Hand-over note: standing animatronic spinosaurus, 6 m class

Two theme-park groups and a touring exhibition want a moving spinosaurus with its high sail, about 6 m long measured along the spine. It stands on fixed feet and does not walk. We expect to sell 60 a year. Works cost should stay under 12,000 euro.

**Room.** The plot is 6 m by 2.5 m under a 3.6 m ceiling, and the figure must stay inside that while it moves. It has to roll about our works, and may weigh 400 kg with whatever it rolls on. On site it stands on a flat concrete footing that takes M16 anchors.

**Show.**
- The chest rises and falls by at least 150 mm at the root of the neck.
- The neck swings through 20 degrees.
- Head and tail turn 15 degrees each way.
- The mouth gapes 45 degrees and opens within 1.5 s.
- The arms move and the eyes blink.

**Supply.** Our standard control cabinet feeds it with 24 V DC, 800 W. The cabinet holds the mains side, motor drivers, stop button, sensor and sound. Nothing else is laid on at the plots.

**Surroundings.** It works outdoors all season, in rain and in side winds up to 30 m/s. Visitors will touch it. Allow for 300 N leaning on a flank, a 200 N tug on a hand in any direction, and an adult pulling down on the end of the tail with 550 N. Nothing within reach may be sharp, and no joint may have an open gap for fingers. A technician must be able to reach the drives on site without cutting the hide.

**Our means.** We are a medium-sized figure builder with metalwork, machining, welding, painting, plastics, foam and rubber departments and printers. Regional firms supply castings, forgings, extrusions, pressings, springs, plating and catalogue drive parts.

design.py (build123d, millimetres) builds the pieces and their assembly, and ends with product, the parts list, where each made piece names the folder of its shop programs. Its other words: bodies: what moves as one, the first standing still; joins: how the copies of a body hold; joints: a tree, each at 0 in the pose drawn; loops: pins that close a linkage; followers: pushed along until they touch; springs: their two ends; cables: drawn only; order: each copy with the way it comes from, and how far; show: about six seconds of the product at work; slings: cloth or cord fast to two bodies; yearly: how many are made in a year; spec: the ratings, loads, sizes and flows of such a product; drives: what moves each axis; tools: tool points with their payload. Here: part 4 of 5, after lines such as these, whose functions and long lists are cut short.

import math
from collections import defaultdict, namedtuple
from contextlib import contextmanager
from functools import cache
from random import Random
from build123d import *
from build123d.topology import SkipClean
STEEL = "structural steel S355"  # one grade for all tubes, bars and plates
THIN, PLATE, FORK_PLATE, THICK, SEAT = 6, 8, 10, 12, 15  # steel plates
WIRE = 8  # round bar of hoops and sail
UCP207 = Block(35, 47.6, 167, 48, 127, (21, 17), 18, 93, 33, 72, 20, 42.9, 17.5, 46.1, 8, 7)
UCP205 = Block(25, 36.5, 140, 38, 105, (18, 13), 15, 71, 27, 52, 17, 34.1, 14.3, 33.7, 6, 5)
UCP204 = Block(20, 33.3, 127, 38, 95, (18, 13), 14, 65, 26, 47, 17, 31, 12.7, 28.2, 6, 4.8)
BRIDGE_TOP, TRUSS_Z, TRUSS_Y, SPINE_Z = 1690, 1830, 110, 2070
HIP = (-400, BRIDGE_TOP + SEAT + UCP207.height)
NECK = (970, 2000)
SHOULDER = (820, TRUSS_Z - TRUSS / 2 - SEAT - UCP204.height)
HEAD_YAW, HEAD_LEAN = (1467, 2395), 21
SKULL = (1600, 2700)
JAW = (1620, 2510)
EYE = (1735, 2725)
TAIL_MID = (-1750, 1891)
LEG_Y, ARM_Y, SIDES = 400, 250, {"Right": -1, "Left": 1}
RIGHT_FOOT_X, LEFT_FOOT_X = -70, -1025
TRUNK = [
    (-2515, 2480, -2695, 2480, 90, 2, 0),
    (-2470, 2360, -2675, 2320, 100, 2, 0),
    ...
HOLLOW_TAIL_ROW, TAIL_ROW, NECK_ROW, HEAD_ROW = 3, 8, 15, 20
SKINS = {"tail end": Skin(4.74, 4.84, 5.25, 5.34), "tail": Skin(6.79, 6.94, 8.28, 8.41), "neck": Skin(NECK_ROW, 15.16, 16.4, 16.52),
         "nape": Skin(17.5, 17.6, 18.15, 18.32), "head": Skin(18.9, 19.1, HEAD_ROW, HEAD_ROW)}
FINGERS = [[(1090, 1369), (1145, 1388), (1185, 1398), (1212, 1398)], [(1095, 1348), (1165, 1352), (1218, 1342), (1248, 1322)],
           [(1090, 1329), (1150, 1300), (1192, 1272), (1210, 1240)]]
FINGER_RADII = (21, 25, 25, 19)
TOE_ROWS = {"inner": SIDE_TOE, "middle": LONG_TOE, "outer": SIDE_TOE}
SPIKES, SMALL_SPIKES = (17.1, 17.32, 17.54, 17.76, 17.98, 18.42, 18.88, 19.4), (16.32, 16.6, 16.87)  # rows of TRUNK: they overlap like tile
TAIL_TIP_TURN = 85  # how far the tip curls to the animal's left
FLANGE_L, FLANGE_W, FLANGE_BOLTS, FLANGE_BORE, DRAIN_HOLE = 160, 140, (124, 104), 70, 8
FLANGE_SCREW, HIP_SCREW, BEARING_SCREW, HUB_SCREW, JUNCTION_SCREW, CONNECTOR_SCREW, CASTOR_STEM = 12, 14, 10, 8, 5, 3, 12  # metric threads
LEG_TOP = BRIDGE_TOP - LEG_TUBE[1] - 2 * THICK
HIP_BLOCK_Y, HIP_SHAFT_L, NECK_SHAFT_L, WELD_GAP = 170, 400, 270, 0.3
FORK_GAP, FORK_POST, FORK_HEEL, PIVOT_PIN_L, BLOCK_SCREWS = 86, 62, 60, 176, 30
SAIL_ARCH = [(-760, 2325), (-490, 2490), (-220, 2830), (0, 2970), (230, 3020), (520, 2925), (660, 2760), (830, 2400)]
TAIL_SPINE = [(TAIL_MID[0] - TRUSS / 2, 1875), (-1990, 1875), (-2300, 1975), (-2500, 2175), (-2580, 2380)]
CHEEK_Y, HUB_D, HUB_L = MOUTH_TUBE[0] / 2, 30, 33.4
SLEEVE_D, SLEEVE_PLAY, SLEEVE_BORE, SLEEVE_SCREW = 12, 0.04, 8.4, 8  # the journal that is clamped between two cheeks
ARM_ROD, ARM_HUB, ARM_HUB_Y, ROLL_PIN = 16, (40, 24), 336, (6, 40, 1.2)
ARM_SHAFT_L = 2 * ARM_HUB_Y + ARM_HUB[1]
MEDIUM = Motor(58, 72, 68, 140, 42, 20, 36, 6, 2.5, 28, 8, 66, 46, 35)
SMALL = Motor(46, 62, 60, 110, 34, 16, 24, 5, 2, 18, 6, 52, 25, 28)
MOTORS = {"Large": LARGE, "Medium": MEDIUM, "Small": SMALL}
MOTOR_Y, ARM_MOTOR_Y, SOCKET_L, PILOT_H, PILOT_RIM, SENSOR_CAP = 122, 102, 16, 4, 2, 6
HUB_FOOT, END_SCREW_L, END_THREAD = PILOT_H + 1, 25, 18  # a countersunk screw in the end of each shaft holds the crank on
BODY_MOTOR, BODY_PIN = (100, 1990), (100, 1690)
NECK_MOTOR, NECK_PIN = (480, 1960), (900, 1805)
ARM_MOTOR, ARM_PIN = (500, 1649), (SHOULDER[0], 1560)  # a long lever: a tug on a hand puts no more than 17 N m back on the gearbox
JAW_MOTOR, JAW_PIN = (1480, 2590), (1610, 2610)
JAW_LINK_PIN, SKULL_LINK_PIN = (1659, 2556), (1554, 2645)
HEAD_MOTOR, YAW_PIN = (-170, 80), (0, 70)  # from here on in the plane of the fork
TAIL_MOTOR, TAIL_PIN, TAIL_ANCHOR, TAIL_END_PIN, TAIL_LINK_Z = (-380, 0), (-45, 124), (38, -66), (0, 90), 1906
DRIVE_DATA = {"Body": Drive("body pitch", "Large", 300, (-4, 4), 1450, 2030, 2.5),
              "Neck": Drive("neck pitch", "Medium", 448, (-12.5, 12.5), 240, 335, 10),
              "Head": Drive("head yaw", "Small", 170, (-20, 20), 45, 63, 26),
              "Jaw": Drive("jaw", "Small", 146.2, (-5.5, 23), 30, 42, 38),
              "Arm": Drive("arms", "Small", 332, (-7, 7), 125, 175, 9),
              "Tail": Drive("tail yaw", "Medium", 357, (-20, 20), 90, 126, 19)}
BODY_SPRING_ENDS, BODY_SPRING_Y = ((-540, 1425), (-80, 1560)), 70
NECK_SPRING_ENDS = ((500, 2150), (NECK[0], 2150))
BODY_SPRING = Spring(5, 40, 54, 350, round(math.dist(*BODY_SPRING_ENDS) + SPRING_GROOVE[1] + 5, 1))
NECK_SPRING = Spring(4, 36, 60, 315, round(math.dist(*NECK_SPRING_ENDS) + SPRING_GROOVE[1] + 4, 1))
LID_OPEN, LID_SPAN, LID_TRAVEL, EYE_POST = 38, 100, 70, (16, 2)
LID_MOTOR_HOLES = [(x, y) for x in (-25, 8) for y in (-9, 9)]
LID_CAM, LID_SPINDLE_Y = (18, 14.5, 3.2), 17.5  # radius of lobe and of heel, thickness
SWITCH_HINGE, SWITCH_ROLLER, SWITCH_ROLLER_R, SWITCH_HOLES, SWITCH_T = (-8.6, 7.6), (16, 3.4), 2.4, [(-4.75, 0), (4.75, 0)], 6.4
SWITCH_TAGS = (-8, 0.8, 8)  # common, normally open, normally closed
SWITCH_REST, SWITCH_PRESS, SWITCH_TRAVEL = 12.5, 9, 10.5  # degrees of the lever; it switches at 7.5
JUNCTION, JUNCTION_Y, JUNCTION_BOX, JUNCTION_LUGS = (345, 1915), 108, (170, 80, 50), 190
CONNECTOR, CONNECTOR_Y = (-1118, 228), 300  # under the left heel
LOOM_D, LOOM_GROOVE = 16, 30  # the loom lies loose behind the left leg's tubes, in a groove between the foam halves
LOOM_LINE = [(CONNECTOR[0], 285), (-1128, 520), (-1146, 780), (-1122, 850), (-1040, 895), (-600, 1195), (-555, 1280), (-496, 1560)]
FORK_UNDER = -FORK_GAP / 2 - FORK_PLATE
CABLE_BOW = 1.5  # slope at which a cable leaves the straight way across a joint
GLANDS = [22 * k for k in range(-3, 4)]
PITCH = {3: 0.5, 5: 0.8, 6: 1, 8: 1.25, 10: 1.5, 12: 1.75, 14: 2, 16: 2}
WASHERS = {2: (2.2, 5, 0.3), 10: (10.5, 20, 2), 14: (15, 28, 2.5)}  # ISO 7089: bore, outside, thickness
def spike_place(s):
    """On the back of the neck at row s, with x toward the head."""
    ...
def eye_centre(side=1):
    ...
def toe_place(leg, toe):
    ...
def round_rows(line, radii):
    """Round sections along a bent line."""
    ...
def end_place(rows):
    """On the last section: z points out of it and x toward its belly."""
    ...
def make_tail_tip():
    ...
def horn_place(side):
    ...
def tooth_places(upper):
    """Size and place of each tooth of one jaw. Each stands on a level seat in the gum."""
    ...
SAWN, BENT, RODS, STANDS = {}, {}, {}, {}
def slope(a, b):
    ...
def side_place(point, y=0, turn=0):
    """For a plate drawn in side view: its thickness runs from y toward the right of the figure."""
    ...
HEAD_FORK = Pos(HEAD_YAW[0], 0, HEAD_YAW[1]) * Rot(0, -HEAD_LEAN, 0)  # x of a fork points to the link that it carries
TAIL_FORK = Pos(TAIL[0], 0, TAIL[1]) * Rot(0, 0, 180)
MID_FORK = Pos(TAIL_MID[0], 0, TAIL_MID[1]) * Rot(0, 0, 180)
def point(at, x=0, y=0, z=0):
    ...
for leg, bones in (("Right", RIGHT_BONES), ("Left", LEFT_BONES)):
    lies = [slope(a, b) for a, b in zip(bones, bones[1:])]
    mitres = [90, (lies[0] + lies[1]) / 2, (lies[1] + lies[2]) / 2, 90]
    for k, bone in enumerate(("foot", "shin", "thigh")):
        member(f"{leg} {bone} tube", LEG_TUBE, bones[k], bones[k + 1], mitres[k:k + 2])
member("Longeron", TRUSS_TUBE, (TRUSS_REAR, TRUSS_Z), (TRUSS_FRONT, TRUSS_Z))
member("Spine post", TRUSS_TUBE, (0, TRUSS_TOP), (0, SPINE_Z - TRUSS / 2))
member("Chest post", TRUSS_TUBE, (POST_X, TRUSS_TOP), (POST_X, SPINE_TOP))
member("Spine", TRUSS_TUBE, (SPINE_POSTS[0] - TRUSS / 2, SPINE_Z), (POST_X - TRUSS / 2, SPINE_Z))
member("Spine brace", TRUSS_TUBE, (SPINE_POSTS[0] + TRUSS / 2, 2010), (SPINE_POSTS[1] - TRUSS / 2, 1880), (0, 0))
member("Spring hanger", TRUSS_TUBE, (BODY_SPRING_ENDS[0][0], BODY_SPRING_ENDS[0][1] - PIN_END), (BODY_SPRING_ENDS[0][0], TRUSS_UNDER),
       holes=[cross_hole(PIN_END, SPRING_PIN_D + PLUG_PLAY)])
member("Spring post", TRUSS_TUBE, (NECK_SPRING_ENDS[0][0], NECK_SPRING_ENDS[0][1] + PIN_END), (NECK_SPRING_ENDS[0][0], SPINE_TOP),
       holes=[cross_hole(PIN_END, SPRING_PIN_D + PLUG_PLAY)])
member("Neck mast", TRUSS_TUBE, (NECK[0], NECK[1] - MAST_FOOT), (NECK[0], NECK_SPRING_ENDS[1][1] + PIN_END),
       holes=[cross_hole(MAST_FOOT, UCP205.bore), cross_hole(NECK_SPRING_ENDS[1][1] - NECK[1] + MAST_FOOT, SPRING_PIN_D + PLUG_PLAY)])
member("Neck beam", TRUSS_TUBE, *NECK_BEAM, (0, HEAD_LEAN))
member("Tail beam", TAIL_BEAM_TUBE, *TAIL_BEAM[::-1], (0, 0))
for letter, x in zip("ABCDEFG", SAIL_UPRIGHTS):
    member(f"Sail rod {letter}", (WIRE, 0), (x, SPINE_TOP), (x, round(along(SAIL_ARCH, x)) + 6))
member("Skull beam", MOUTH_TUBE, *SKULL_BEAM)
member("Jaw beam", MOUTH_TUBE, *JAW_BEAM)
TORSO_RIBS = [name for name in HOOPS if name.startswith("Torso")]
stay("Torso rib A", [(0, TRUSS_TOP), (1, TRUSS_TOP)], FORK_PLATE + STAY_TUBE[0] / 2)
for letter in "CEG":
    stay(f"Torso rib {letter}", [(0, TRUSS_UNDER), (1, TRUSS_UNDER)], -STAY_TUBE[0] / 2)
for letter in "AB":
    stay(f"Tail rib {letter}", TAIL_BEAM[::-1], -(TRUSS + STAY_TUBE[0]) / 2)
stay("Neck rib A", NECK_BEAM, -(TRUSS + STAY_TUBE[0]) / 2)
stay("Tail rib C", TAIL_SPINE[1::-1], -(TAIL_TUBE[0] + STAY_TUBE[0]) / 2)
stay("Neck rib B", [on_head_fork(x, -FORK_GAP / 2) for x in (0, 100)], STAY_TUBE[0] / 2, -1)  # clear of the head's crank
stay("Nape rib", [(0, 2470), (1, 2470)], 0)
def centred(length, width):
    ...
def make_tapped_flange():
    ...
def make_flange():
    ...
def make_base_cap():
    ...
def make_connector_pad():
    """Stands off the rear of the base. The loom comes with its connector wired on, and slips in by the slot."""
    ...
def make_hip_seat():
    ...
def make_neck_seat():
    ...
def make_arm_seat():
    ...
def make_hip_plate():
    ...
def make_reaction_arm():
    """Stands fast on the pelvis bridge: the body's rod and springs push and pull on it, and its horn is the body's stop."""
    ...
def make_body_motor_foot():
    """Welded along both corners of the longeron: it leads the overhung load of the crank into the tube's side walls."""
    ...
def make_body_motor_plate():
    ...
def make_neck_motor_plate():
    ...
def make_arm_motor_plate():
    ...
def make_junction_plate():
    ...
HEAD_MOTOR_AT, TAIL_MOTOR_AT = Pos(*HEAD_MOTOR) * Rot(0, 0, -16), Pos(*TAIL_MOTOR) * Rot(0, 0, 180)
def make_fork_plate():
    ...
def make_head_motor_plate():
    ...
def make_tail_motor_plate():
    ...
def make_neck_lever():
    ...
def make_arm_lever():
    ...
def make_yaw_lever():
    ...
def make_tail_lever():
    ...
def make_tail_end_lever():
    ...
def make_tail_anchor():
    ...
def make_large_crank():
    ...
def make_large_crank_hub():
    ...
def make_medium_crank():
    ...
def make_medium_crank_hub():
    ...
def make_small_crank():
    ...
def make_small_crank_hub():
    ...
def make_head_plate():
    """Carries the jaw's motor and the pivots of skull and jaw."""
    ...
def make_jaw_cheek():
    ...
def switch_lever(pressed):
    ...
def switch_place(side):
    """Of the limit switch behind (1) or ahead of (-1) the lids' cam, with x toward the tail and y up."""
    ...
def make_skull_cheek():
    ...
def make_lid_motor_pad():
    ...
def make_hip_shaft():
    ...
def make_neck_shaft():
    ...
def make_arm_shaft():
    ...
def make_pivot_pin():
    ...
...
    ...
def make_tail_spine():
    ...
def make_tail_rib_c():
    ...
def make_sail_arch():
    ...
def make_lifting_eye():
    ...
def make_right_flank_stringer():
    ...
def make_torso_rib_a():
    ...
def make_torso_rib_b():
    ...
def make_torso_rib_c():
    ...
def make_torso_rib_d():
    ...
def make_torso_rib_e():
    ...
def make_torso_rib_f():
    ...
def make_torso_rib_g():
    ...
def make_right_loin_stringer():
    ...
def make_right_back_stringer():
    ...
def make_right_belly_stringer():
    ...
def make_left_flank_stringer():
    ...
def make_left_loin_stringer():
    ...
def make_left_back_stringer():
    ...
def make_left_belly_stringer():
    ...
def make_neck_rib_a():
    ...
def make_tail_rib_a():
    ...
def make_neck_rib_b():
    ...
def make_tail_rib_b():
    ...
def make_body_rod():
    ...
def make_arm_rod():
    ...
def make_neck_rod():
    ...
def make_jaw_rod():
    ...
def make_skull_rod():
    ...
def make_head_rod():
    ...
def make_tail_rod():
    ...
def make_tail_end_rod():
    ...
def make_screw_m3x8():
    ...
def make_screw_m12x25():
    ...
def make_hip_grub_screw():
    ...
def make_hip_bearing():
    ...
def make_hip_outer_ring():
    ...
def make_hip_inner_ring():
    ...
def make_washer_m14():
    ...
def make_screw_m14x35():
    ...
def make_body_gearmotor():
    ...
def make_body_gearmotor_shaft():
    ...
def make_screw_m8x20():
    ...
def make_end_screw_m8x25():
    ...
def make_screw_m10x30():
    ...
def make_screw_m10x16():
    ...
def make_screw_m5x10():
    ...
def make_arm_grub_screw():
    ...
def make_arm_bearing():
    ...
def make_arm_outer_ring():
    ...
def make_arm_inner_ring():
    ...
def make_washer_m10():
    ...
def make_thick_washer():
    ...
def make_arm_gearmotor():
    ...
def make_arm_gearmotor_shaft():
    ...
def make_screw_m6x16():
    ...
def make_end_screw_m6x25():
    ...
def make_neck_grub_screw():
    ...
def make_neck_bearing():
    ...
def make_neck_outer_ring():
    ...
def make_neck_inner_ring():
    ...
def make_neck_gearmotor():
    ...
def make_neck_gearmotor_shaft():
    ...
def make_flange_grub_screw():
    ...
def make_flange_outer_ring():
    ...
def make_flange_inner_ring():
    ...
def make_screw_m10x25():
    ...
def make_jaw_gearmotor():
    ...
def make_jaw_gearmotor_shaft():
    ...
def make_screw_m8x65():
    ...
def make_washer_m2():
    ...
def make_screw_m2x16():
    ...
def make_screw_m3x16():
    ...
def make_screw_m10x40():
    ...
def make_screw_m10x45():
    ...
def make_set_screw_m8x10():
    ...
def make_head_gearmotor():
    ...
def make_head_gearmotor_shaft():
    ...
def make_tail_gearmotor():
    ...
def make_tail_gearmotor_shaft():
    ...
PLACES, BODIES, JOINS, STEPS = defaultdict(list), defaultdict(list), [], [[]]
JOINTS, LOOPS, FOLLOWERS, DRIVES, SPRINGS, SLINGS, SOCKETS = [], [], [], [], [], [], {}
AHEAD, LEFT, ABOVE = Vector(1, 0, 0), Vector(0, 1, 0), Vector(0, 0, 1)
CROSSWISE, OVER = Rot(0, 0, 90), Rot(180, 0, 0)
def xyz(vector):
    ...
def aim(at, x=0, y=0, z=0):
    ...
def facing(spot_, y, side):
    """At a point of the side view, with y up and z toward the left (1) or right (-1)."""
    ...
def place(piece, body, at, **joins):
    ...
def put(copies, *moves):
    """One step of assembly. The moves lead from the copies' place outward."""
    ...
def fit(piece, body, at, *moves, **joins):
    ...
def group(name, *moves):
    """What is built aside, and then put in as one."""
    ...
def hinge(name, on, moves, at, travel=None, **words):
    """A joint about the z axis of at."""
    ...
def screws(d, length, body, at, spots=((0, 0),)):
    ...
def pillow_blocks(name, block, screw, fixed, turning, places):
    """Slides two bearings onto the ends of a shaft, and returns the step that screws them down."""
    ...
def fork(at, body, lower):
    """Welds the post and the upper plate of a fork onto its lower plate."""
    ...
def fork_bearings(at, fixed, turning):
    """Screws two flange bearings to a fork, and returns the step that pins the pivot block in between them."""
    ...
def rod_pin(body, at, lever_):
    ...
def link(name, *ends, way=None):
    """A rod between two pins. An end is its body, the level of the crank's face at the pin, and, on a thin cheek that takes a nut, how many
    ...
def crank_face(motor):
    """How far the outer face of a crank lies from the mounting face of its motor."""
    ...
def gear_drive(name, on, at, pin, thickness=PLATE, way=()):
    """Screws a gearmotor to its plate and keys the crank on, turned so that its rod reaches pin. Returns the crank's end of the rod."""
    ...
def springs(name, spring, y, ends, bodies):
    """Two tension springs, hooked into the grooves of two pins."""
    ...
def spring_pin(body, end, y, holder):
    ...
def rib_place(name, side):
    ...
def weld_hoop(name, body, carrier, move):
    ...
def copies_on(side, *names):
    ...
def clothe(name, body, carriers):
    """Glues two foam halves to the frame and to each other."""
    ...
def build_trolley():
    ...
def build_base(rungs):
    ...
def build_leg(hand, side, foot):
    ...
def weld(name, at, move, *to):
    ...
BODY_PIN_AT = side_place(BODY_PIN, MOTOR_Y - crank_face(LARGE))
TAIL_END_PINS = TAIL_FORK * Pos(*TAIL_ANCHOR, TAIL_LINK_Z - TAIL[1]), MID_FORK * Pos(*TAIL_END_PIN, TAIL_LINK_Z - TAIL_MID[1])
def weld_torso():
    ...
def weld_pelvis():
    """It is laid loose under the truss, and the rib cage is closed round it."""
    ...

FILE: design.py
def weld_cages():
    """The bars that carry the foam. With them the torso is finished and painted, before any bearing or drive goes in between the ribs."""
    rods = [weld(f"Sail rod {letter}", Pos(0, -WIRE / 2), ABOVE * 50, "Spine-1") for letter in "ABCDEFG"]
    weld("Sail arch", Pos(SAIL_ARCH[0][0], WIRE / 2, SAIL_ARCH[0][1]), LEFT * 50, *rods)
    stays = {"Torso rib A": [weld("Torso stay A", Pos(), LEFT * 600, "Tail motor plate-1")]}
    stays |= {f"Torso rib {letter}": [weld(f"Torso stay {letter}", Pos(), LEFT * 800, "Longeron-1", "Longeron-2")] for letter in "CEG"}
    for hand, side in SIDES.items():
        with group(f"{hand.lower()} rib cage", LEFT * side * 450):
            first, *others = [f"{hand} {name} stringer" for name in ("flank", "loin", "back", "belly")]
            first = fit(first, "torso", Pos(0, 0, TRUSS_Z))
            ribs = [weld(name, rib_place(name, side), LEFT * side * 400, first, *stays.get(name, []), *copies_on(-1, name) * (side > 0))
                    for name in TORSO_RIBS]
            for name in others:
                weld(name, Pos(0, 0, TRUSS_Z), LEFT * side * -400, *ribs)


def build_hip():
    screw_down = pillow_blocks("Hip", UCP207, (HIP_SCREW, 35), "frame", "torso", [facing(HIP, side * HIP_BLOCK_Y, side) for side in (-1, 1)])
    screw_down()
    hinge("body pitch", "frame", "torso", side_place(HIP), DRIVE_DATA["Body"].range)
    crank_end = gear_drive("Body", "torso", side_place(BODY_MOTOR, MOTOR_Y), BODY_PIN_AT, way=[Vector(0, 10, -20), AHEAD * 1200])
    link("Body", crank_end, ("frame", BODY_PIN_AT, 0), way=[LEFT * -21, AHEAD * -40, ABOVE * 1400])
    springs("Body spring", BODY_SPRING, BODY_SPRING_Y, BODY_SPRING_ENDS, ("torso", "frame"))
    at = facing(JUNCTION, JUNCTION_Y, 1)
    fit("Junction box", "torso", at, LEFT * 60)
    screws(JUNCTION_SCREW, 10, "torso", at * Pos(0, 0, 4), [(side * JUNCTION_LUGS / 2, 0) for side in (-1, 1)])


def build_shoulders():
    face = ARM_MOTOR_Y - crank_face(SMALL)
    with group("arm shaft", ABOVE * -60, AHEAD * 300):
        shaft = fit("Arm shaft", "arms", side_place(SHOULDER, ARM_SHAFT_L / 2))
        fit("Arm lever", "arms", side_place(SHOULDER, face + THICK, slope(ARM_PIN, SHOULDER)), LEFT * 300, weld=shaft)
        screw_down = pillow_blocks("Arm", UCP204, (BEARING_SCREW, 30), "torso", "arms",
                                   [facing(SHOULDER, side * TRUSS_Y, side) * Rot(0, 0, 180) for side in (-1, 1)])
    screw_down()
    hinge("arms", "torso", "arms", side_place(SHOULDER), DRIVE_DATA["Arm"].range)
    pin = side_place(ARM_PIN, face)
    link("Arm", gear_drive("Arm", "torso", side_place(ARM_MOTOR, ARM_MOTOR_Y), pin), ("arms", pin, 0))


def build_neck():
    face = crank_face(MEDIUM) - MOTOR_Y
    pin = facing(NECK_PIN, face, 1)
    with group("neck frame", AHEAD * 300):
        mast = fit("Neck mast", "neck", STANDS["Neck mast"])
        shaft = fit("Neck shaft", "neck", side_place(NECK, NECK_SHAFT_L / 2), LEFT * 200, weld=mast)
        spring_pin("neck", NECK_SPRING_ENDS[1], 0, mast)
        beam = fit("Neck beam", "neck", STANDS["Neck beam"], AHEAD * 50, weld=mast)
        rod_pin("neck", pin, fit("Neck lever", "neck", side_place(NECK, face, slope(NECK_PIN, NECK)), LEFT * -80, weld=shaft))
        heel = fit("Fork heel", "neck", HEAD_FORK * Pos(-FORK_POST, 0, FORK_UNDER) * Rot(0, 90, 0), aim(HEAD_FORK, x=50), weld=beam)
        floor = fit("Head motor plate", "neck", HEAD_FORK * Pos(0, 0, FORK_UNDER), aim(HEAD_FORK, z=50), weld=heel)
        fork(HEAD_FORK, "neck", floor)
        weld_hoop("Neck rib A", "neck", beam, LEFT * 500)
        weld_hoop("Neck rib B", "neck", floor, LEFT * 400)
        screw_down = pillow_blocks("Neck", UCP205, (BEARING_SCREW, 30), "torso", "neck",
                                   [facing(NECK, side * TRUSS_Y, side) * Rot(0, 0, 90 * side) for side in (-1, 1)])
    screw_down()
    hinge("neck pitch", "torso", "neck", side_place(NECK), DRIVE_DATA["Neck"].range)
    link("Neck", gear_drive("Neck", "torso", facing(NECK_MOTOR, -MOTOR_Y, 1) * Rot(0, 0, 180), pin, way=[LEFT * -15, AHEAD * 600]), ("neck", pin, 0),
         way=[LEFT * 22, AHEAD * 1100])
    springs("Neck spring", NECK_SPRING, 0, NECK_SPRING_ENDS, ("torso", "neck"))


def weld_mouth_frame(name, body, pivot):
    beam = fit(f"{name} beam", body, STANDS[f"{name} beam"])
    return {side: fit(f"{name} cheek", body, side_place(pivot, side * CHEEK_Y + THIN * (side > 0)), LEFT * side * 30, weld=beam) for side in (-1, 1)}


def pivot_bolt(body, pivot):
    """Clamps the cheeks onto the sleeve, which turns in the bushes."""
    fit("Lock nut M8", body, facing(pivot, CHEEK_Y + THIN, 1), LEFT * 30)
    screws(SLEEVE_SCREW, 65, body, facing(pivot, -CHEEK_Y - THIN, -1))


def limit_switch(name, side, pressed):
    at, body = facing(EYE, -CHEEK_Y, 1) * switch_place(side), f"{name} switch"
    lever_at = at * switch_lever(pressed) * switch_lever(0).inverse()
    put([place("Limit switch", "skull", at), blade := place("Limit switch lever", body, lever_at)], ABOVE * 60)
    for x, y in SWITCH_HOLES:
        hole = point(at, x, y)
        outside = facing((hole.X, hole.Z), -CHEEK_Y - THIN, -1)
        fit("Washer M2", "skull", outside, LEFT * -10)
        fit("Nut M2", "skull", outside * Pos(0, 0, WASHERS[2][2]), LEFT * -10)
        screws(2, 16, "skull", facing((hole.X, hole.Z), SWITCH_T - CHEEK_Y, 1))
    hinge(body, "skull", body, at * switch_lever(0) * OVER, (-pressed, SWITCH_TRAVEL - pressed))
    FOLLOWERS.append({"joint": body, "between": [blade, "Lid cam-1"], "toward": -1})
    SOCKETS[body] = at


def build_eyes(cheeks):
    at = facing(EYE, CHEEK_Y - THIN, 1)
    limit_switch("open", 1, SWITCH_PRESS)
    limit_switch("shut", -1, 0)
    with group("lid motor", ABOVE * 60):
        put(unit := [place("Lid gearmotor", "skull", at), place("Lid gearmotor shaft", "eyelids", at)])
        fit("Lid motor pad", "skull", at, LEFT * 20)
        fit("Lid cam", "eyelids", facing(EYE, LID_CAM[2] + 0.1 - LID_SPINDLE_Y, -1), LEFT * -20, glue=unit[1])
    screws(3, 16, "skull", at * Pos(0, 0, 2 * THIN), LID_MOTOR_HOLES)
    for hand, side in SIDES.items():
        post = fit("Eye post", "skull", Pos(EYE[0], side * CHEEK_Y, EYE[1]) * Rot(0, 0, side * 90), LEFT * side * 30, glue=cheeks[side])
        centre = Plane(eye_centre(side), x_dir=AHEAD, z_dir=LEFT * side).location
        fit("Eye", "skull", centre, LEFT * side * 50, glue=post)
        fit(f"{hand} eyelid", "eyelids", centre, LEFT * side * 100, glue=unit[1])
    hinge("eyelids", "skull", "eyelids", facing(EYE, 0, 1), (0, LID_TRAVEL))
    DRIVES.append({"joint": "eyelids", "by": unit, "rated": 0.5, "peak": 1.2, "speed": 144})


def build_head():
    face = FORK_UNDER + crank_face(SMALL)
    hinge("head yaw", "neck", "head", HEAD_FORK, DRIVE_DATA["Head"].range)
    hinge("jaw", "head", "jaw", facing(JAW, 0, 1), DRIVE_DATA["Jaw"].range)
    hinge("skull lift", "head", "skull", side_place(SKULL))  # no drive or stop: its rod from the jaw keeps it from -4.6 to 19.5
    pin_in = fork_bearings(HEAD_FORK, "neck", "head")
    with group("head", aim(HEAD_FORK, x=250)):
        block = fit("Pivot block", "head", HEAD_FORK)
        fit("Yaw lever", "head", HEAD_FORK * Pos(0, 0, face - THICK), LEFT * 30, weld=block)
        web = fit("Head plate", "head", side_place(JAW, PLATE / 2), aim(HEAD_FORK, x=30), weld=block)
        hubs = {pivot: fit("Head hub", "head", side_place(pivot, HUB_L / 2), LEFT * 40, weld=web) for pivot in (JAW, SKULL)}
        weld_hoop("Nape rib", "head", web, LEFT * 200)
        for side in (-1, 1):
            put([place("Bush", "head", facing(pivot, side * HUB_L / 2, side), press=hub) for pivot, hub in hubs.items()], LEFT * side * 20)
        put([place("Pivot sleeve", body, side_place(pivot, CHEEK_Y)) for body, pivot in (("jaw", JAW), ("skull", SKULL))], LEFT * 50)
        pin = side_place(JAW_PIN, PLATE / 2 - crank_face(SMALL))
        crank_end = gear_drive("Jaw", "head", side_place(JAW_MOTOR, PLATE / 2, HEAD_LEAN), pin)
        with group("jaw frame", AHEAD * 250):
            weld_mouth_frame("Jaw", "jaw", JAW)
        pivot_bolt("jaw", JAW)
        with group("skull frame", ABOVE * 150):
            build_eyes(weld_mouth_frame("Skull", "skull", SKULL))
        pivot_bolt("skull", SKULL)
        link("Jaw", crank_end, ("jaw", pin, 2), way=[LEFT * -25, AHEAD * 200, LEFT * -100])
        link("Skull", ("jaw", facing(JAW_LINK_PIN, CHEEK_Y + THIN, 1), 1), ("skull", facing(SKULL_LINK_PIN, CHEEK_Y + THIN, 1), 1))
    pin_in()
    pin = HEAD_FORK * Pos(*YAW_PIN, face)
    crank_end = gear_drive("Head", "neck", HEAD_FORK * Pos(0, 0, FORK_UNDER) * HEAD_MOTOR_AT, pin, FORK_PLATE,
                           way=[LEFT * 30, ABOVE * -15, AHEAD * -350, LEFT * 400])
    link("Head", crank_end, ("head", pin, 0), way=[aim(HEAD_FORK, z=10), AHEAD * -150, LEFT * 200])


def build_tail():
    face = FORK_UNDER + crank_face(MEDIUM)
    pin = TAIL_FORK * Pos(*TAIL_PIN, face)
    hinge("tail yaw", "torso", "tail", TAIL_FORK, DRIVE_DATA["Tail"].range)
    hinge("tail end yaw", "tail", "tail end", MID_FORK)  # no drive or stop: its rod from the torso keeps it from -16 to 17
    pin_in = fork_bearings(TAIL_FORK, "torso", "tail")
    with group("tail frame", AHEAD * -150):
        lower = fit("Fork plate", "tail", MID_FORK * Pos(0, 0, FORK_UNDER))
        beam = fit("Tail beam", "tail", STANDS["Tail beam"], AHEAD * 50, weld=fork(MID_FORK, "tail", lower))
        block = fit("Pivot block", "tail", TAIL_FORK, AHEAD * 50, weld=beam)
        rod_pin("tail", pin, fit("Tail lever", "tail", TAIL_FORK * Pos(0, 0, face - THICK), LEFT * -30, weld=block))
        for letter in "AB":
            weld_hoop(f"Tail rib {letter}", "tail", beam, LEFT * 400)
    pin_in()
    pin_in = fork_bearings(MID_FORK, "tail", "tail end")
    with group("tail end frame", AHEAD * -100):
        block = fit("Pivot block", "tail end", MID_FORK)
        arm = fit("Tail end lever", "tail end", MID_FORK * Pos(0, 0, TAIL_LINK_Z - THICK - TAIL_MID[1]), LEFT * -30, weld=block)
        rod_pin("tail end", TAIL_END_PINS[1], arm)
        spine = fit("Tail spine", "tail end", Pos(TAIL_SPINE[0][0], 0, TAIL_SPINE[0][1]), AHEAD * -50, weld=block)
        weld_hoop("Tail rib C", "tail end", spine, LEFT * 300)
    pin_in()
    crank_end = gear_drive("Tail", "torso", TAIL_FORK * Pos(0, 0, FORK_UNDER) * TAIL_MOTOR_AT, pin, FORK_PLATE, way=[ABOVE * -60, AHEAD * -300, LEFT * 400])
    link("Tail", crank_end, ("tail", pin, 0), way=[ABOVE * 190, AHEAD * -300, ABOVE * 300])
    link("Tail end", ("torso", TAIL_END_PINS[0], 0), ("tail end", TAIL_END_PINS[1], 0), way=[ABOVE * 60, AHEAD * -100, LEFT * -60, AHEAD * -300, ABOVE * 300])


def fit_teeth(upper, body, shells):
    name, way = ("Palate", -1) if upper else ("Gum", 1)
    with group(f"{name.lower()} with teeth", ABOVE * way * 12, LEFT * -250):
        red = fit(name, body, Location(), glue=shells)
        put([place(size, body, at, glue=red) for size, at in tooth_places(upper)], ABOVE * way * 60)
    return red


def draw_on(name, body, other, shells):
    """A skin is stretched over the tail or the head, drawn along to its place and glued to the foam of two bodies."""
    copy = place(name, body, Location(), glue=[*shells[body], *shells[other]])
    STEPS[-1].append({"put": [copy], "in_place": "threaded"})
    SLINGS.append([copy, other, body])
    return copy


def clothe_head(shells):
    shells["head"] = clothe("nape", "head", lambda side: copies_on(side, "Nape rib"))
    shells["jaw"] = clothe("jaw", "jaw", lambda side: ["Jaw beam-1", *copies_on(side, "Jaw cheek")])
    web = fit("Gullet", "jaw", Location(), AHEAD * 200, LEFT * -250, glue=shells["jaw"])
    SLINGS.append([web, "skull", "jaw"])
    fit("Tongue", "jaw", Location(), ABOVE * 70, LEFT * -250, glue=fit_teeth(False, "jaw", shells["jaw"]))
    shells["skull"] = clothe("skull", "skull", lambda side: ["Skull beam-1", *copies_on(side, "Skull cheek"), web])
    fit_teeth(True, "skull", shells["skull"])
    for side, half in zip((-1, 1), shells["skull"]):
        fit("Horn", "skull", horn_place(side), ABOVE * 100, glue=half)  # its root is trimmed to the brow with a knife; it is drawn sunk into the foam
    under = fit("Throat skin", "head", Location(), Vector(60, 0, -280), glue=[*shells["head"], *shells["jaw"]])
    crown = fit("Crown skin", "head", Location(), Vector(-60, 0, 280), glue=[*shells["head"], *shells["skull"], under])
    SLINGS.extend([[under, "jaw", "head"], [crown, "skull", "head"]])
    return crown

def clothe_trunk():
    shells = {"tail end": clothe("tail end", "tail end", lambda side: [*copies_on(side, "Tail rib C"), "Tail spine-1"])}
    fit("Tail tip", "tail end", Pos((TRUNK[0][0] + TRUNK[0][2]) / 2, 0, TRUNK[0][1]) * Rot(0, 0, TAIL_TIP_TURN), ABOVE * 150, glue=shells["tail end"])
    for body, ribs in (("tail", ["Tail rib A", "Tail rib B"]), ("neck", ["Neck rib A", "Neck rib B"]), ("torso", TORSO_RIBS)):
        shells[body] = clothe(body, body, lambda side: copies_on(side, *ribs))
    crown = clothe_head(shells)
    draw_on("Tail skin", "tail", "torso", shells)
    draw_on("Tail end skin", "tail", "tail end", shells)
    crest = [(SKINS["neck"].end, "neck", draw_on("Neck skin", "neck", "torso", shells)), (SKINS["nape"].start, "neck", shells["neck"]),
             (SKINS["nape"].end, "neck", draw_on("Nape skin", "neck", "head", shells)), (SKINS["head"].start, "head", shells["head"]),
             (HEAD_ROW, "head", crown)]
    for spike, rows in (("Small crest spike", SMALL_SPIKES), ("Crest spike", SPIKES)):
        for s in rows:  # each soft root beds down on the scales; it is drawn flat
            body, seat_ = next(rest for last, *rest in crest if s < last)
            fit(spike, body, at := spike_place(s), aim(at, z=60), glue=seat_)


def build_arm(hand, side):
    at = Pos(SHOULDER[0], side * ARM_HUB_Y, SHOULDER[1])
    with group(f"{hand.lower()} arm frame", LEFT * side * 200):
        hub = fit("Arm hub", "arms", side_place(SHOULDER, side * ARM_HUB_Y + ARM_HUB[1] / 2))
        bone = fit(f"{hand} arm bone", "arms", at, ABOVE * -30, weld=hub)
    fit("Roll pin", "arms", at * Rot(0, 90, 0) * Pos(0, 0, ROLL_PIN[1] / 2) * CROSSWISE, AHEAD * 45, press=[hub, "Arm shaft-1"])
    inner = fit(f"{hand} arm inner shell", "arms", Location(), LEFT * side * -8, ABOVE * -400, glue=bone)
    outer = fit(f"{hand} arm outer shell", "arms", Location(), LEFT * side * 250, glue=[bone, inner])
    palm = fit("Hand", "arms", Pos(0, side * ARM_Y), AHEAD * 100, glue=[inner, outer])
    for finger in FINGERS:
        tip = Pos(0, side * ARM_Y) * end_place(round_rows(finger, FINGER_RADII))
        fit("Finger claw", "arms", tip, aim(tip, z=40), glue=palm)


def clothe_leg(hand, side):
    inner = f"{hand} leg inner shell-1"
    outer = fit(f"{hand} leg outer shell", "frame", Location(), LEFT * side * 500, glue=[inner, f"{hand} foot tube-1", f"{hand} shin tube-1"])
    for which, seats in (("middle", [inner, outer]), ("inner", [inner]), ("outer", [outer])):
        at = toe_place(hand, which)
        digit = fit(f"{hand} {which} toe", "frame", at, aim(at, x=300), glue=seats)
        tip = at * end_place(TOE_ROWS[which])
        fit("Toe claw", "frame", tip, aim(at, x=80), glue=digit)


build_base(build_trolley())
build_leg("Right", -1, RIGHT_FOOT_X)
build_leg("Left", 1, LEFT_FOOT_X)
with group("body", ABOVE * 900):  # it hangs by the lifting eye, which the sail then covers
    for stage in (weld_torso, weld_pelvis, weld_cages, build_hip, build_shoulders, build_neck, build_head, build_tail, clothe_trunk):
        stage()
for hand, side in SIDES.items():
    screws(FLANGE_SCREW, 25, "frame", Pos(HIP[0], side * LEG_Y, LEG_TOP + 2 * THICK), centred(*FLANGE_BOLTS))
    clothe_leg(hand, side)
    build_arm(hand, side)
clothe("sail", "torso", lambda side: ["Left torso shell-1", "Sail arch-1"] if side > 0 else ["Right torso shell-1", "Sail rod D-1"])
for name, body in (("Flank hatch", "torso"), ("Neck hatch", "neck"), ("Tail hatch", "tail"), ("Eye hatch", "skull")):
    fit(name, body, Location(), LEFT * 300, press=f"Left {body} shell-1")  # a bead of silicone, slit for service, seals it and keeps hands out


# ================================================================ Cables and lists
def cable(d, start, end, *runs):
    """A run is a body and the points by which the cable follows it; from run to run it hangs in a slack bow. start and end are its directions at the plugs."""
    ties = [(body, Vector(p)) for body, *points in runs for p in points]
    legs = [b - a for (_, a), (_, b) in zip(ties, ties[1:])]
    ways = [start, *((u * u.length + v * v.length).normalized() for u, v in zip(legs, legs[1:])), end]
    for k, chord in enumerate(leg.normalized() for leg in legs):
        if ties[k][0] != ties[k + 1][0]:
            bow = chord.cross(legs[k - 1].normalized() - legs[k + 1].normalized()).cross(chord).normalized() * CABLE_BOW
            ways[k], ways[k + 1] = chord + bow, chord - bow
    return {"d": d, "finish": "black rubber", "through": [[body, xyz(p), xyz(way.normalized())] for (body, p), way in zip(ties, ways)]}


def gland(k):
    return JUNCTION[0] + GLANDS[k], JUNCTION_Y + JUNCTION_BOX[2] / 2, JUNCTION[1] + JUNCTION_BOX[1] / 2 + SOCKET_L


def lead(name, k, *runs):
    return cable(7, ABOVE, aim(SOCKETS[name], x=1), ("torso", gland(k)), *runs, (runs[-1][0], SOCKETS[name].position))


def tag(switch, k):
    return point(SOCKETS[switch], SWITCH_TAGS[k], -9.3, SWITCH_T / 2)


CABLES = [  # held by cable ties every 200 and on both sides of each joint; the ties are not drawn
    cable(LOOM_D, LEFT, AHEAD,
          ("frame", (CONNECTOR[0], CONNECTOR_Y - 0.5, CONNECTOR[1]), (CONNECTOR[0], CONNECTOR_Y + 30, CONNECTOR[1]), *((x, LEG_Y, z) for x, z in LOOM_LINE),
           (-490, 320, 1650), (-480, 100, 1650), (-478, 20, 1720)),
          ("torso", (-420, 40, 1880), (-300, 105, 1885), (-220, 100, 1868), (150, 100, 1868), (200, 132, 1886), (244, JUNCTION_Y + 30, 1891))),
    lead("Body", 0, ("torso", (235, 145, 2030), (150, 150, 2070), (50, 150, 2070), (-150, 150, 2015), (-200, 150, 1975))),
    lead("Tail", 1, ("torso", (290, 95, 2015), (215, 40, 1960), (170, 26, 1900), (0, 26, 1920),  # tied to the spine brace, clear of the body's rod
                     (-440, 60, 1900), (-560, 110, 1860), (-800, 110, 1860), (-860, 72, 1856), (-885, 68, 1815),
                     (-930, 30, 1760), (-968, -42, 1758), (-996, -42, 1786))),
    lead("Neck", 2, ("torso", (323, 90, 2012), (300, -60, 2002), (200, -70, 2002), (180, -120, 2002))),
    lead("Arm", 6, ("torso", (445, 133, 2005), (485, 140, 1950), (470, 140, 1840), (330, 138, 1700), (280, 135, 1645))),
    lead("Head", 5, ("torso", (420, 110, 2035), (570, 34, SPINE_Z), (600, 29, SPINE_Z), (760, 29, SPINE_Z), (850, 40, 2045), (900, 45, 2000)),
         ("neck", (1040, 45, 2000), (1060, 55, 2070), (1080, 100, 2140))),
    lead("Jaw", 4, ("torso", (390, 90, 2020), (440, -12, 2028), (560, -29, SPINE_Z), (760, -29, SPINE_Z), (850, -40, 2045), (900, -40, 2000)),
         ("neck", (1040, -40, 2000), (1080, -28, 2080), (1210, -25, 2200), (1262, 24, 2335)), ("head", (1275, 35, 2465))),
    cable(3, ABOVE, -AHEAD, ("torso", gland(3), (370, 85, 2015), (430, -5, 2025), (560, -25, SPINE_Z - 12), (760, -25, SPINE_Z - 12), (850, -50, 2040), (900, -50, 2000)),
          ("neck", (1040, -50, 2000), (1080, -37, 2080), (1215, -34, 2195), (1335, -25, 2440)),
          ("head", (1425, -15, 2505), (1410, -10, 2600), (1440, -10, 2660), (1545, -8, 2715)),
          ("skull", (1640, 0, 2755), (1670, 0, 2755), (1780, 0, 2749), (1806, 1.5, 2745), (1817, 1.5, 2735), (1805.5, 1.5, EYE[1]))),
    # From the plug, one core of that lead loops through both limit switches before it reaches the motor.
    # A 1N4004 diode across each switch lets the motor run back; the diodes are not drawn
    cable(1.2, ABOVE, AHEAD, ("skull", (1802, 1.5, EYE[1] + 4), (1785, -8, 2750), (1695, -12, 2757), (1677, -16.8, 2738), tag("open switch", 2))),
    cable(1.2, ABOVE, -ABOVE, ("skull", tag("open switch", 0), (1705, -16.8, 2753), (1765, -16.8, 2753), tag("shut switch", 0))),
    cable(1.2, AHEAD, LEFT, ("skull", tag("shut switch", 2), (1794, -16.8, EYE[1]), (1802, -3.5, EYE[1]))),
]

HIDE, SAIL, FACE, MOUTH, CLAW, IVORY = "#6e5c38 plastic", "#6f4c35 plastic", "#6e5440 plastic", "#a8323a plastic", "#4c4741 plastic", "#e9d9a4 plastic"
BLACK, GREY, PLATED, BRIGHT = "black paint", "dark grey paint", "zinc steel", "steel"


def made(finish, *names, material=STEEL):
    return {name: {"folder": name.lower().replace(" ", "_"), "material": material, "finish": finish} for name in names}


def thread(d, pitch, start, end, male=False):
    return {"male": male, "d": d, "pitch": pitch, "from": xyz(start), "to": xyz(end)}


def bought(name, grams, finish=BRIGHT, material="steel", threads=()):
    return {"bought": name, "grams": grams, "finish": finish, "material": material, **({"threads": list(threads)} if threads else {})}


def bearing_unit(piece, name, block, housing_grams, outer_grams, inner_grams):
    grubs = [thread(block.grub, PITCH[block.grub], point(at, z=block.rim / 2), point(at, z=block.bore / 2)) for at in grub_places(block)]
    return {f"{piece} bearing": bought(name, housing_grams, "#3b5f8a paint", "cast iron"),
            f"{piece} outer ring": bought(name, outer_grams, material="bearing steel 100Cr6"),
            f"{piece} inner ring": bought(name, inner_grams, material="bearing steel 100Cr6", threads=grubs),
            f"{piece} grub screw": bought(name, 1, threads=[thread(block.grub, PITCH[block.grub], (0, 0, 0), (0, 0, -block.grub), True)])}


def rod_end_unit(piece, name, size, grams, ball_grams):
    shank = thread(size.d, PITCH[size.d], (0, 0, -size.height), (0, 0, size.depth - size.height))
    return {piece: bought(name, grams, PLATED, threads=[shank]), f"{piece} ball": bought(name, ball_grams)}


def motor_unit(drive, rating, grams, shaft_grams):
    motor, name = MOTORS[DRIVE_DATA[drive].size], f"brushed worm gear motor 24 V {rating}, IP54, with Hall encoder, park switch and thermal cut-out"
    holes = [thread(motor.screw, PITCH[motor.screw], (x, y, 0), (x, y, -2 * motor.screw)) for x, y in centred(motor.holes, motor.holes)]
    centre = thread(motor.screw, PITCH[motor.screw], (0, 0, motor.shaft_l), (0, 0, motor.shaft_l - END_THREAD))
    return {f"{drive} gearmotor": bought(name, grams - shaft_grams, "grey paint", "aluminium", holes),
            f"{drive} gearmotor shaft": bought(name, shaft_grams, threads=[centre])}


if __name__ == "__main__":
    assembly = Compound(children=[
        *[at * make_trolley_rail() for at in PLACES["Trolley rail"]],  # Trolley rail
        *[at * make_trolley_rung() for at in PLACES["Trolley rung"]],  # Trolley rung
        *[at * make_trolley_tie() for at in PLACES["Trolley tie"]],  # Trolley tie
        *[at * make_castor_bush() for at in PLACES["Castor bush"]],  # Castor bush
        *[at * make_castor_head() for at in PLACES["Castor head"]],  # Castor head
        *[at * make_castor_fork() for at in PLACES["Castor fork"]],  # Castor fork
        *[at * make_castor_wheel() for at in PLACES["Castor wheel"]],  # Castor wheel
        *[at * make_base_rear() for at in PLACES["Base rear"]],  # Base rear
        *[at * make_base_rail() for at in PLACES["Base rail"]],  # Base rail
        *[at * make_anchor_sleeve() for at in PLACES["Anchor sleeve"]],  # Anchor sleeve
        *[at * make_base_tie() for at in PLACES["Base tie"]],  # Base tie
        *[at * make_base_front() for at in PLACES["Base front"]],  # Base front
        *[at * make_base_cap() for at in PLACES["Base cap"]],  # Base cap
        *[at * make_tapped_flange() for at in PLACES["Tapped flange"]],  # Tapped flange
        *[at * make_connector_pad() for at in PLACES["Connector pad"]],  # Connector pad
        *[at * make_connector() for at in PLACES["Connector"]],  # Connector
        *[at * make_screw_m3x8() for at in PLACES["Screw M3x8"]],  # Screw M3x8
        *[at * make_flange() for at in PLACES["Flange"]],  # Flange
        *[at * make_right_foot_tube() for at in PLACES["Right foot tube"]],  # Right foot tube
        *[at * make_right_shin_tube() for at in PLACES["Right shin tube"]],  # Right shin tube
        *[at * make_right_thigh_tube() for at in PLACES["Right thigh tube"]],  # Right thigh tube
        *[at * make_screw_m12x25() for at in PLACES["Screw M12x25"]],  # Screw M12x25
        *[at * make_right_leg_inner_shell() for at in PLACES["Right leg inner shell"]],  # Right leg inner shell
        *[at * make_left_foot_tube() for at in PLACES["Left foot tube"]],  # Left foot tube
        *[at * make_left_shin_tube() for at in PLACES["Left shin tube"]],  # Left shin tube
        *[at * make_left_thigh_tube() for at in PLACES["Left thigh tube"]],  # Left thigh tube
        *[at * make_left_leg_inner_shell() for at in PLACES["Left leg inner shell"]],  # Left leg inner shell
        *[at * make_longeron() for at in PLACES["Longeron"]],  # Longeron
        *[at * make_truss_tie() for at in PLACES["Truss tie"]],  # Truss tie
        *[at * make_chest_post() for at in PLACES["Chest post"]],  # Chest post
        *[at * make_neck_stop() for at in PLACES["Neck stop"]],  # Neck stop
        *[at * make_spine_post() for at in PLACES["Spine post"]],  # Spine post
        *[at * make_spine_brace() for at in PLACES["Spine brace"]],  # Spine brace
        *[at * make_spine() for at in PLACES["Spine"]],  # Spine
        *[at * make_hip_plate() for at in PLACES["Hip plate"]],  # Hip plate
        *[at * make_hip_shaft() for at in PLACES["Hip shaft"]],  # Hip shaft
        *[at * make_neck_seat() for at in PLACES["Neck seat"]],  # Neck seat
        *[at * make_arm_seat() for at in PLACES["Arm seat"]],  # Arm seat
        *[at * make_spring_hanger() for at in PLACES["Spring hanger"]],  # Spring hanger
        *[at * make_spring_pin() for at in PLACES["Spring pin"]],  # Spring pin
        *[at * make_spring_post() for at in PLACES["Spring post"]],  # Spring post
        *[at * make_body_motor_foot() for at in PLACES["Body motor foot"]],  # Body motor foot
        *[at * make_body_motor_plate() for at in PLACES["Body motor plate"]],  # Body motor plate
        *[at * make_neck_motor_plate() for at in PLACES["Neck motor plate"]],  # Neck motor plate
        *[at * make_arm_motor_plate() for at in PLACES["Arm motor plate"]],  # Arm motor plate
        *[at * make_junction_plate() for at in PLACES["Junction plate"]],  # Junction plate
        *[at * make_tail_motor_plate() for at in PLACES["Tail motor plate"]],  # Tail motor plate
        *[at * make_fork_post() for at in PLACES["Fork post"]],  # Fork post
        *[at * make_fork_plate() for at in PLACES["Fork plate"]],  # Fork plate
        *[at * make_tail_anchor() for at in PLACES["Tail anchor"]],  # Tail anchor
        *[at * make_hip_grub_screw() for at in PLACES["Hip grub screw"]],  # Hip grub screw
        *[at * make_hip_bearing() for at in PLACES["Hip bearing"]],  # Hip bearing
        *[at * make_hip_outer_ring() for at in PLACES["Hip outer ring"]],  # Hip outer ring
        *[at * make_hip_inner_ring() for at in PLACES["Hip inner ring"]],  # Hip inner ring
        *[at * make_pelvis_bridge() for at in PLACES["Pelvis bridge"]],  # Pelvis bridge
        *[at * make_reaction_arm() for at in PLACES["Reaction arm"]],  # Reaction arm
        *[at * make_hip_seat() for at in PLACES["Hip seat"]],  # Hip seat
        *[at * make_washer_m14() for at in PLACES["Washer M14"]],  # Washer M14
        *[at * make_screw_m14x35() for at in PLACES["Screw M14x35"]],  # Screw M14x35
        *[at * make_body_gearmotor() for at in PLACES["Body gearmotor"]],  # Body gearmotor
        *[at * make_body_gearmotor_shaft() for at in PLACES["Body gearmotor shaft"]],  # Body gearmotor shaft
        *[at * make_screw_m8x20() for at in PLACES["Screw M8x20"]],  # Screw M8x20
        *[at * make_end_screw_m8x25() for at in PLACES["End screw M8x25"]],  # End screw M8x25
        *[at * make_large_crank() for at in PLACES["Large crank"]],  # Large crank
        *[at * make_large_crank_hub() for at in PLACES["Large crank hub"]],  # Large crank hub
        *[at * make_spacer() for at in PLACES["Spacer"]],  # Spacer
        *[at * make_rod_pin() for at in PLACES["Rod pin"]],  # Rod pin
        *[at * make_body_rod() for at in PLACES["Body rod"]],  # Body rod
        *[at * make_jam_nut() for at in PLACES["Jam nut"]],  # Jam nut
        *[at * make_heavy_jam_nut() for at in PLACES["Heavy jam nut"]],  # Heavy jam nut
        *[at * make_rod_end() for at in PLACES["Rod end"]],  # Rod end
        *[at * make_heavy_rod_end() for at in PLACES["Heavy rod end"]],  # Heavy rod end
        *[at * make_rod_end_ball() for at in PLACES["Rod end ball"]],  # Rod end ball
        *[at * make_heavy_rod_end_ball() for at in PLACES["Heavy rod end ball"]],  # Heavy rod end ball
        *[at * make_screw_m10x30() for at in PLACES["Screw M10x30"]],  # Screw M10x30
        *[at * make_screw_m10x16() for at in PLACES["Screw M10x16"]],  # Screw M10x16
        *[at * make_body_spring() for at in PLACES["Body spring"]],  # Body spring
        *[at * make_junction_box() for at in PLACES["Junction box"]],  # Junction box
        *[at * make_screw_m5x10() for at in PLACES["Screw M5x10"]],  # Screw M5x10
        *[at * make_arm_shaft() for at in PLACES["Arm shaft"]],  # Arm shaft
        *[at * make_arm_lever() for at in PLACES["Arm lever"]],  # Arm lever
        *[at * make_arm_grub_screw() for at in PLACES["Arm grub screw"]],  # Arm grub screw
        *[at * make_arm_bearing() for at in PLACES["Arm bearing"]],  # Arm bearing
        *[at * make_arm_outer_ring() for at in PLACES["Arm outer ring"]],  # Arm outer ring
        *[at * make_arm_inner_ring() for at in PLACES["Arm inner ring"]],  # Arm inner ring
        *[at * make_washer_m10() for at in PLACES["Washer M10"]],  # Washer M10
        *[at * make_thick_washer() for at in PLACES["Thick washer"]],  # Thick washer
        *[at * make_arm_gearmotor() for at in PLACES["Arm gearmotor"]],  # Arm gearmotor
        *[at * make_arm_gearmotor_shaft() for at in PLACES["Arm gearmotor shaft"]],  # Arm gearmotor shaft
        *[at * make_screw_m6x16() for at in PLACES["Screw M6x16"]],  # Screw M6x16
        *[at * make_end_screw_m6x25() for at in PLACES["End screw M6x25"]],  # End screw M6x25
        *[at * make_small_crank() for at in PLACES["Small crank"]],  # Small crank
        *[at * make_small_crank_hub() for at in PLACES["Small crank hub"]],  # Small crank hub
        *[at * make_arm_rod() for at in PLACES["Arm rod"]],  # Arm rod
        *[at * make_neck_mast() for at in PLACES["Neck mast"]],  # Neck mast
        *[at * make_neck_shaft() for at in PLACES["Neck shaft"]],  # Neck shaft
        *[at * make_neck_beam() for at in PLACES["Neck beam"]],  # Neck beam
        *[at * make_neck_lever() for at in PLACES["Neck lever"]],  # Neck lever
        *[at * make_fork_heel() for at in PLACES["Fork heel"]],  # Fork heel
        *[at * make_head_motor_plate() for at in PLACES["Head motor plate"]],  # Head motor plate
        *[at * make_neck_grub_screw() for at in PLACES["Neck grub screw"]],  # Neck grub screw
        *[at * make_neck_bearing() for at in PLACES["Neck bearing"]],  # Neck bearing
        *[at * make_neck_outer_ring() for at in PLACES["Neck outer ring"]],  # Neck outer ring
        *[at * make_neck_inner_ring() for at in PLACES["Neck inner ring"]],  # Neck inner ring
        *[at * make_neck_gearmotor() for at in PLACES["Neck gearmotor"]],  # Neck gearmotor
        *[at * make_neck_gearmotor_shaft() for at in PLACES["Neck gearmotor shaft"]],  # Neck gearmotor shaft
        *[at * make_medium_crank() for at in PLACES["Medium crank"]],  # Medium crank
        *[at * make_medium_crank_hub() for at in PLACES["Medium crank hub"]],  # Medium crank hub
        *[at * make_neck_rod() for at in PLACES["Neck rod"]],  # Neck rod
        *[at * make_neck_spring() for at in PLACES["Neck spring"]],  # Neck spring
        *[at * make_flange_grub_screw() for at in PLACES["Flange grub screw"]],  # Flange grub screw
        *[at * make_flange_bearing() for at in PLACES["Flange bearing"]],  # Flange bearing
        *[at * make_flange_outer_ring() for at in PLACES["Flange outer ring"]],  # Flange outer ring
        *[at * make_flange_inner_ring() for at in PLACES["Flange inner ring"]],  # Flange inner ring
        *[at * make_screw_m10x25() for at in PLACES["Screw M10x25"]],  # Screw M10x25
        *[at * make_pivot_block() for at in PLACES["Pivot block"]],  # Pivot block
        *[at * make_yaw_lever() for at in PLACES["Yaw lever"]],  # Yaw lever
        *[at * make_head_plate() for at in PLACES["Head plate"]],  # Head plate
        *[at * make_head_hub() for at in PLACES["Head hub"]],  # Head hub
        *[at * make_nape_stay() for at in PLACES["Nape stay"]],  # Nape stay
        *[at * make_nape_rib() for at in PLACES["Nape rib"]],  # Nape rib
        *[at * make_bush() for at in PLACES["Bush"]],  # Bush
        *[at * make_pivot_sleeve() for at in PLACES["Pivot sleeve"]],  # Pivot sleeve
        *[at * make_jaw_gearmotor() for at in PLACES["Jaw gearmotor"]],  # Jaw gearmotor
        *[at * make_jaw_gearmotor_shaft() for at in PLACES["Jaw gearmotor shaft"]],  # Jaw gearmotor shaft
        *[at * make_jaw_beam() for at in PLACES["Jaw beam"]],  # Jaw beam
        *[at * make_jaw_cheek() for at in PLACES["Jaw cheek"]],  # Jaw cheek
        *[at * make_lock_nut_m8() for at in PLACES["Lock nut M8"]],  # Lock nut M8
        *[at * make_screw_m8x65() for at in PLACES["Screw M8x65"]],  # Screw M8x65
        *[at * make_skull_beam() for at in PLACES["Skull beam"]],  # Skull beam
        *[at * make_skull_cheek() for at in PLACES["Skull cheek"]],  # Skull cheek
        *[at * make_limit_switch() for at in PLACES["Limit switch"]],  # Limit switch
        *[at * make_limit_switch_lever() for at in PLACES["Limit switch lever"]],  # Limit switch lever
        *[at * make_washer_m2() for at in PLACES["Washer M2"]],  # Washer M2
        *[at * make_nut_m2() for at in PLACES["Nut M2"]],  # Nut M2
        *[at * make_screw_m2x16() for at in PLACES["Screw M2x16"]],  # Screw M2x16
        *[at * make_lid_gearmotor() for at in PLACES["Lid gearmotor"]],  # Lid gearmotor
        *[at * make_lid_gearmotor_shaft() for at in PLACES["Lid gearmotor shaft"]],  # Lid gearmotor shaft
        *[at * make_lid_motor_pad() for at in PLACES["Lid motor pad"]],  # Lid motor pad
        *[at * make_lid_cam() for at in PLACES["Lid cam"]],  # Lid cam
        *[at * make_screw_m3x16() for at in PLACES["Screw M3x16"]],  # Screw M3x16
        *[at * make_eye_post() for at in PLACES["Eye post"]],  # Eye post
        *[at * make_eye() for at in PLACES["Eye"]],  # Eye
        *[at * make_right_eyelid() for at in PLACES["Right eyelid"]],  # Right eyelid
        *[at * make_left_eyelid() for at in PLACES["Left eyelid"]],  # Left eyelid
        *[at * make_jaw_rod() for at in PLACES["Jaw rod"]],  # Jaw rod
        *[at * make_lock_nut_m10() for at in PLACES["Lock nut M10"]],  # Lock nut M10
        *[at * make_screw_m10x40() for at in PLACES["Screw M10x40"]],  # Screw M10x40
        *[at * make_screw_m10x45() for at in PLACES["Screw M10x45"]],  # Screw M10x45
        *[at * make_skull_rod() for at in PLACES["Skull rod"]],  # Skull rod
        *[at * make_pivot_pin() for at in PLACES["Pivot pin"]],  # Pivot pin
        *[at * make_set_screw_m8x10() for at in PLACES["Set screw M8x10"]],  # Set screw M8x10
        *[at * make_head_gearmotor() for at in PLACES["Head gearmotor"]],  # Head gearmotor
        *[at * make_head_gearmotor_shaft() for at in PLACES["Head gearmotor shaft"]],  # Head gearmotor shaft
        *[at * make_head_rod() for at in PLACES["Head rod"]],  # Head rod
        *[at * make_tail_beam() for at in PLACES["Tail beam"]],  # Tail beam
        *[at * make_tail_lever() for at in PLACES["Tail lever"]],  # Tail lever
        *[at * make_tail_end_lever() for at in PLACES["Tail end lever"]],  # Tail end lever
        *[at * make_tail_spine() for at in PLACES["Tail spine"]],  # Tail spine
        *[at * make_tail_stay_c() for at in PLACES["Tail stay C"]],  # Tail stay C
        *[at * make_tail_rib_c() for at in PLACES["Tail rib C"]],  # Tail rib C
        *[at * make_tail_gearmotor() for at in PLACES["Tail gearmotor"]],  # Tail gearmotor
        *[at * make_tail_gearmotor_shaft() for at in PLACES["Tail gearmotor shaft"]],  # Tail gearmotor shaft
        *[at * make_tail_rod() for at in PLACES["Tail rod"]],  # Tail rod
        *[at * make_tail_end_rod() for at in PLACES["Tail end rod"]],  # Tail end rod
        *[at * make_sail_rod_a() for at in PLACES["Sail rod A"]],  # Sail rod A
        *[at * make_sail_rod_b() for at in PLACES["Sail rod B"]],  # Sail rod B
        *[at * make_sail_rod_c() for at in PLACES["Sail rod C"]],  # Sail rod C
        *[at * make_sail_rod_d() for at in PLACES["Sail rod D"]],  # Sail rod D
        *[at * make_sail_rod_e() for at in PLACES["Sail rod E"]],  # Sail rod E
        *[at * make_sail_rod_f() for at in PLACES["Sail rod F"]],  # Sail rod F
        *[at * make_sail_rod_g() for at in PLACES["Sail rod G"]],  # Sail rod G
        *[at * make_sail_arch() for at in PLACES["Sail arch"]],  # Sail arch
        *[at * make_lifting_eye() for at in PLACES["Lifting eye"]],  # Lifting eye
        *[at * make_torso_stay_a() for at in PLACES["Torso stay A"]],  # Torso stay A
        *[at * make_torso_stay_c() for at in PLACES["Torso stay C"]],  # Torso stay C
        *[at * make_torso_stay_e() for at in PLACES["Torso stay E"]],  # Torso stay E
        *[at * make_torso_stay_g() for at in PLACES["Torso stay G"]],  # Torso stay G
        *[at * make_right_flank_stringer() for at in PLACES["Right flank stringer"]],  # Right flank stringer
        *[at * make_torso_rib_a() for at in PLACES["Torso rib A"]],  # Torso rib A
        *[at * make_torso_rib_b() for at in PLACES["Torso rib B"]],  # Torso rib B
        *[at * make_torso_rib_c() for at in PLACES["Torso rib C"]],  # Torso rib C
        *[at * make_torso_rib_d() for at in PLACES["Torso rib D"]],  # Torso rib D
        *[at * make_torso_rib_e() for at in PLACES["Torso rib E"]],  # Torso rib E
        *[at * make_torso_rib_f() for at in PLACES["Torso rib F"]],  # Torso rib F
        *[at * make_torso_rib_g() for at in PLACES["Torso rib G"]],  # Torso rib G
        *[at * make_right_loin_stringer() for at in PLACES["Right loin stringer"]],  # Right loin stringer
        *[at * make_right_back_stringer() for at in PLACES["Right back stringer"]],  # Right back stringer
        *[at * make_right_belly_stringer() for at in PLACES["Right belly stringer"]],  # Right belly stringer
        *[at * make_left_flank_stringer() for at in PLACES["Left flank stringer"]],  # Left flank stringer
        *[at * make_left_loin_stringer() for at in PLACES["Left loin stringer"]],  # Left loin stringer
        *[at * make_left_back_stringer() for at in PLACES["Left back stringer"]],  # Left back stringer
        *[at * make_left_belly_stringer() for at in PLACES["Left belly stringer"]],  # Left belly stringer
        *[at * make_neck_stay_a() for at in PLACES["Neck stay A"]],  # Neck stay A
        *[at * make_neck_rib_a() for at in PLACES["Neck rib A"]],  # Neck rib A
        *[at * make_tail_stay_a() for at in PLACES["Tail stay A"]],  # Tail stay A
        *[at * make_tail_rib_a() for at in PLACES["Tail rib A"]],  # Tail rib A
        *[at * make_neck_stay_b() for at in PLACES["Neck stay B"]],  # Neck stay B
        *[at * make_neck_rib_b() for at in PLACES["Neck rib B"]],  # Neck rib B
        *[at * make_tail_stay_b() for at in PLACES["Tail stay B"]],  # Tail stay B
        *[at * make_tail_rib_b() for at in PLACES["Tail rib B"]],  # Tail rib B
        *[at * make_right_tail_end_shell() for at in PLACES["Right tail end shell"]],  # Right tail end shell
        *[at * make_left_tail_end_shell() for at in PLACES["Left tail end shell"]],  # Left tail end shell
        *[at * make_tail_tip() for at in PLACES["Tail tip"]],  # Tail tip
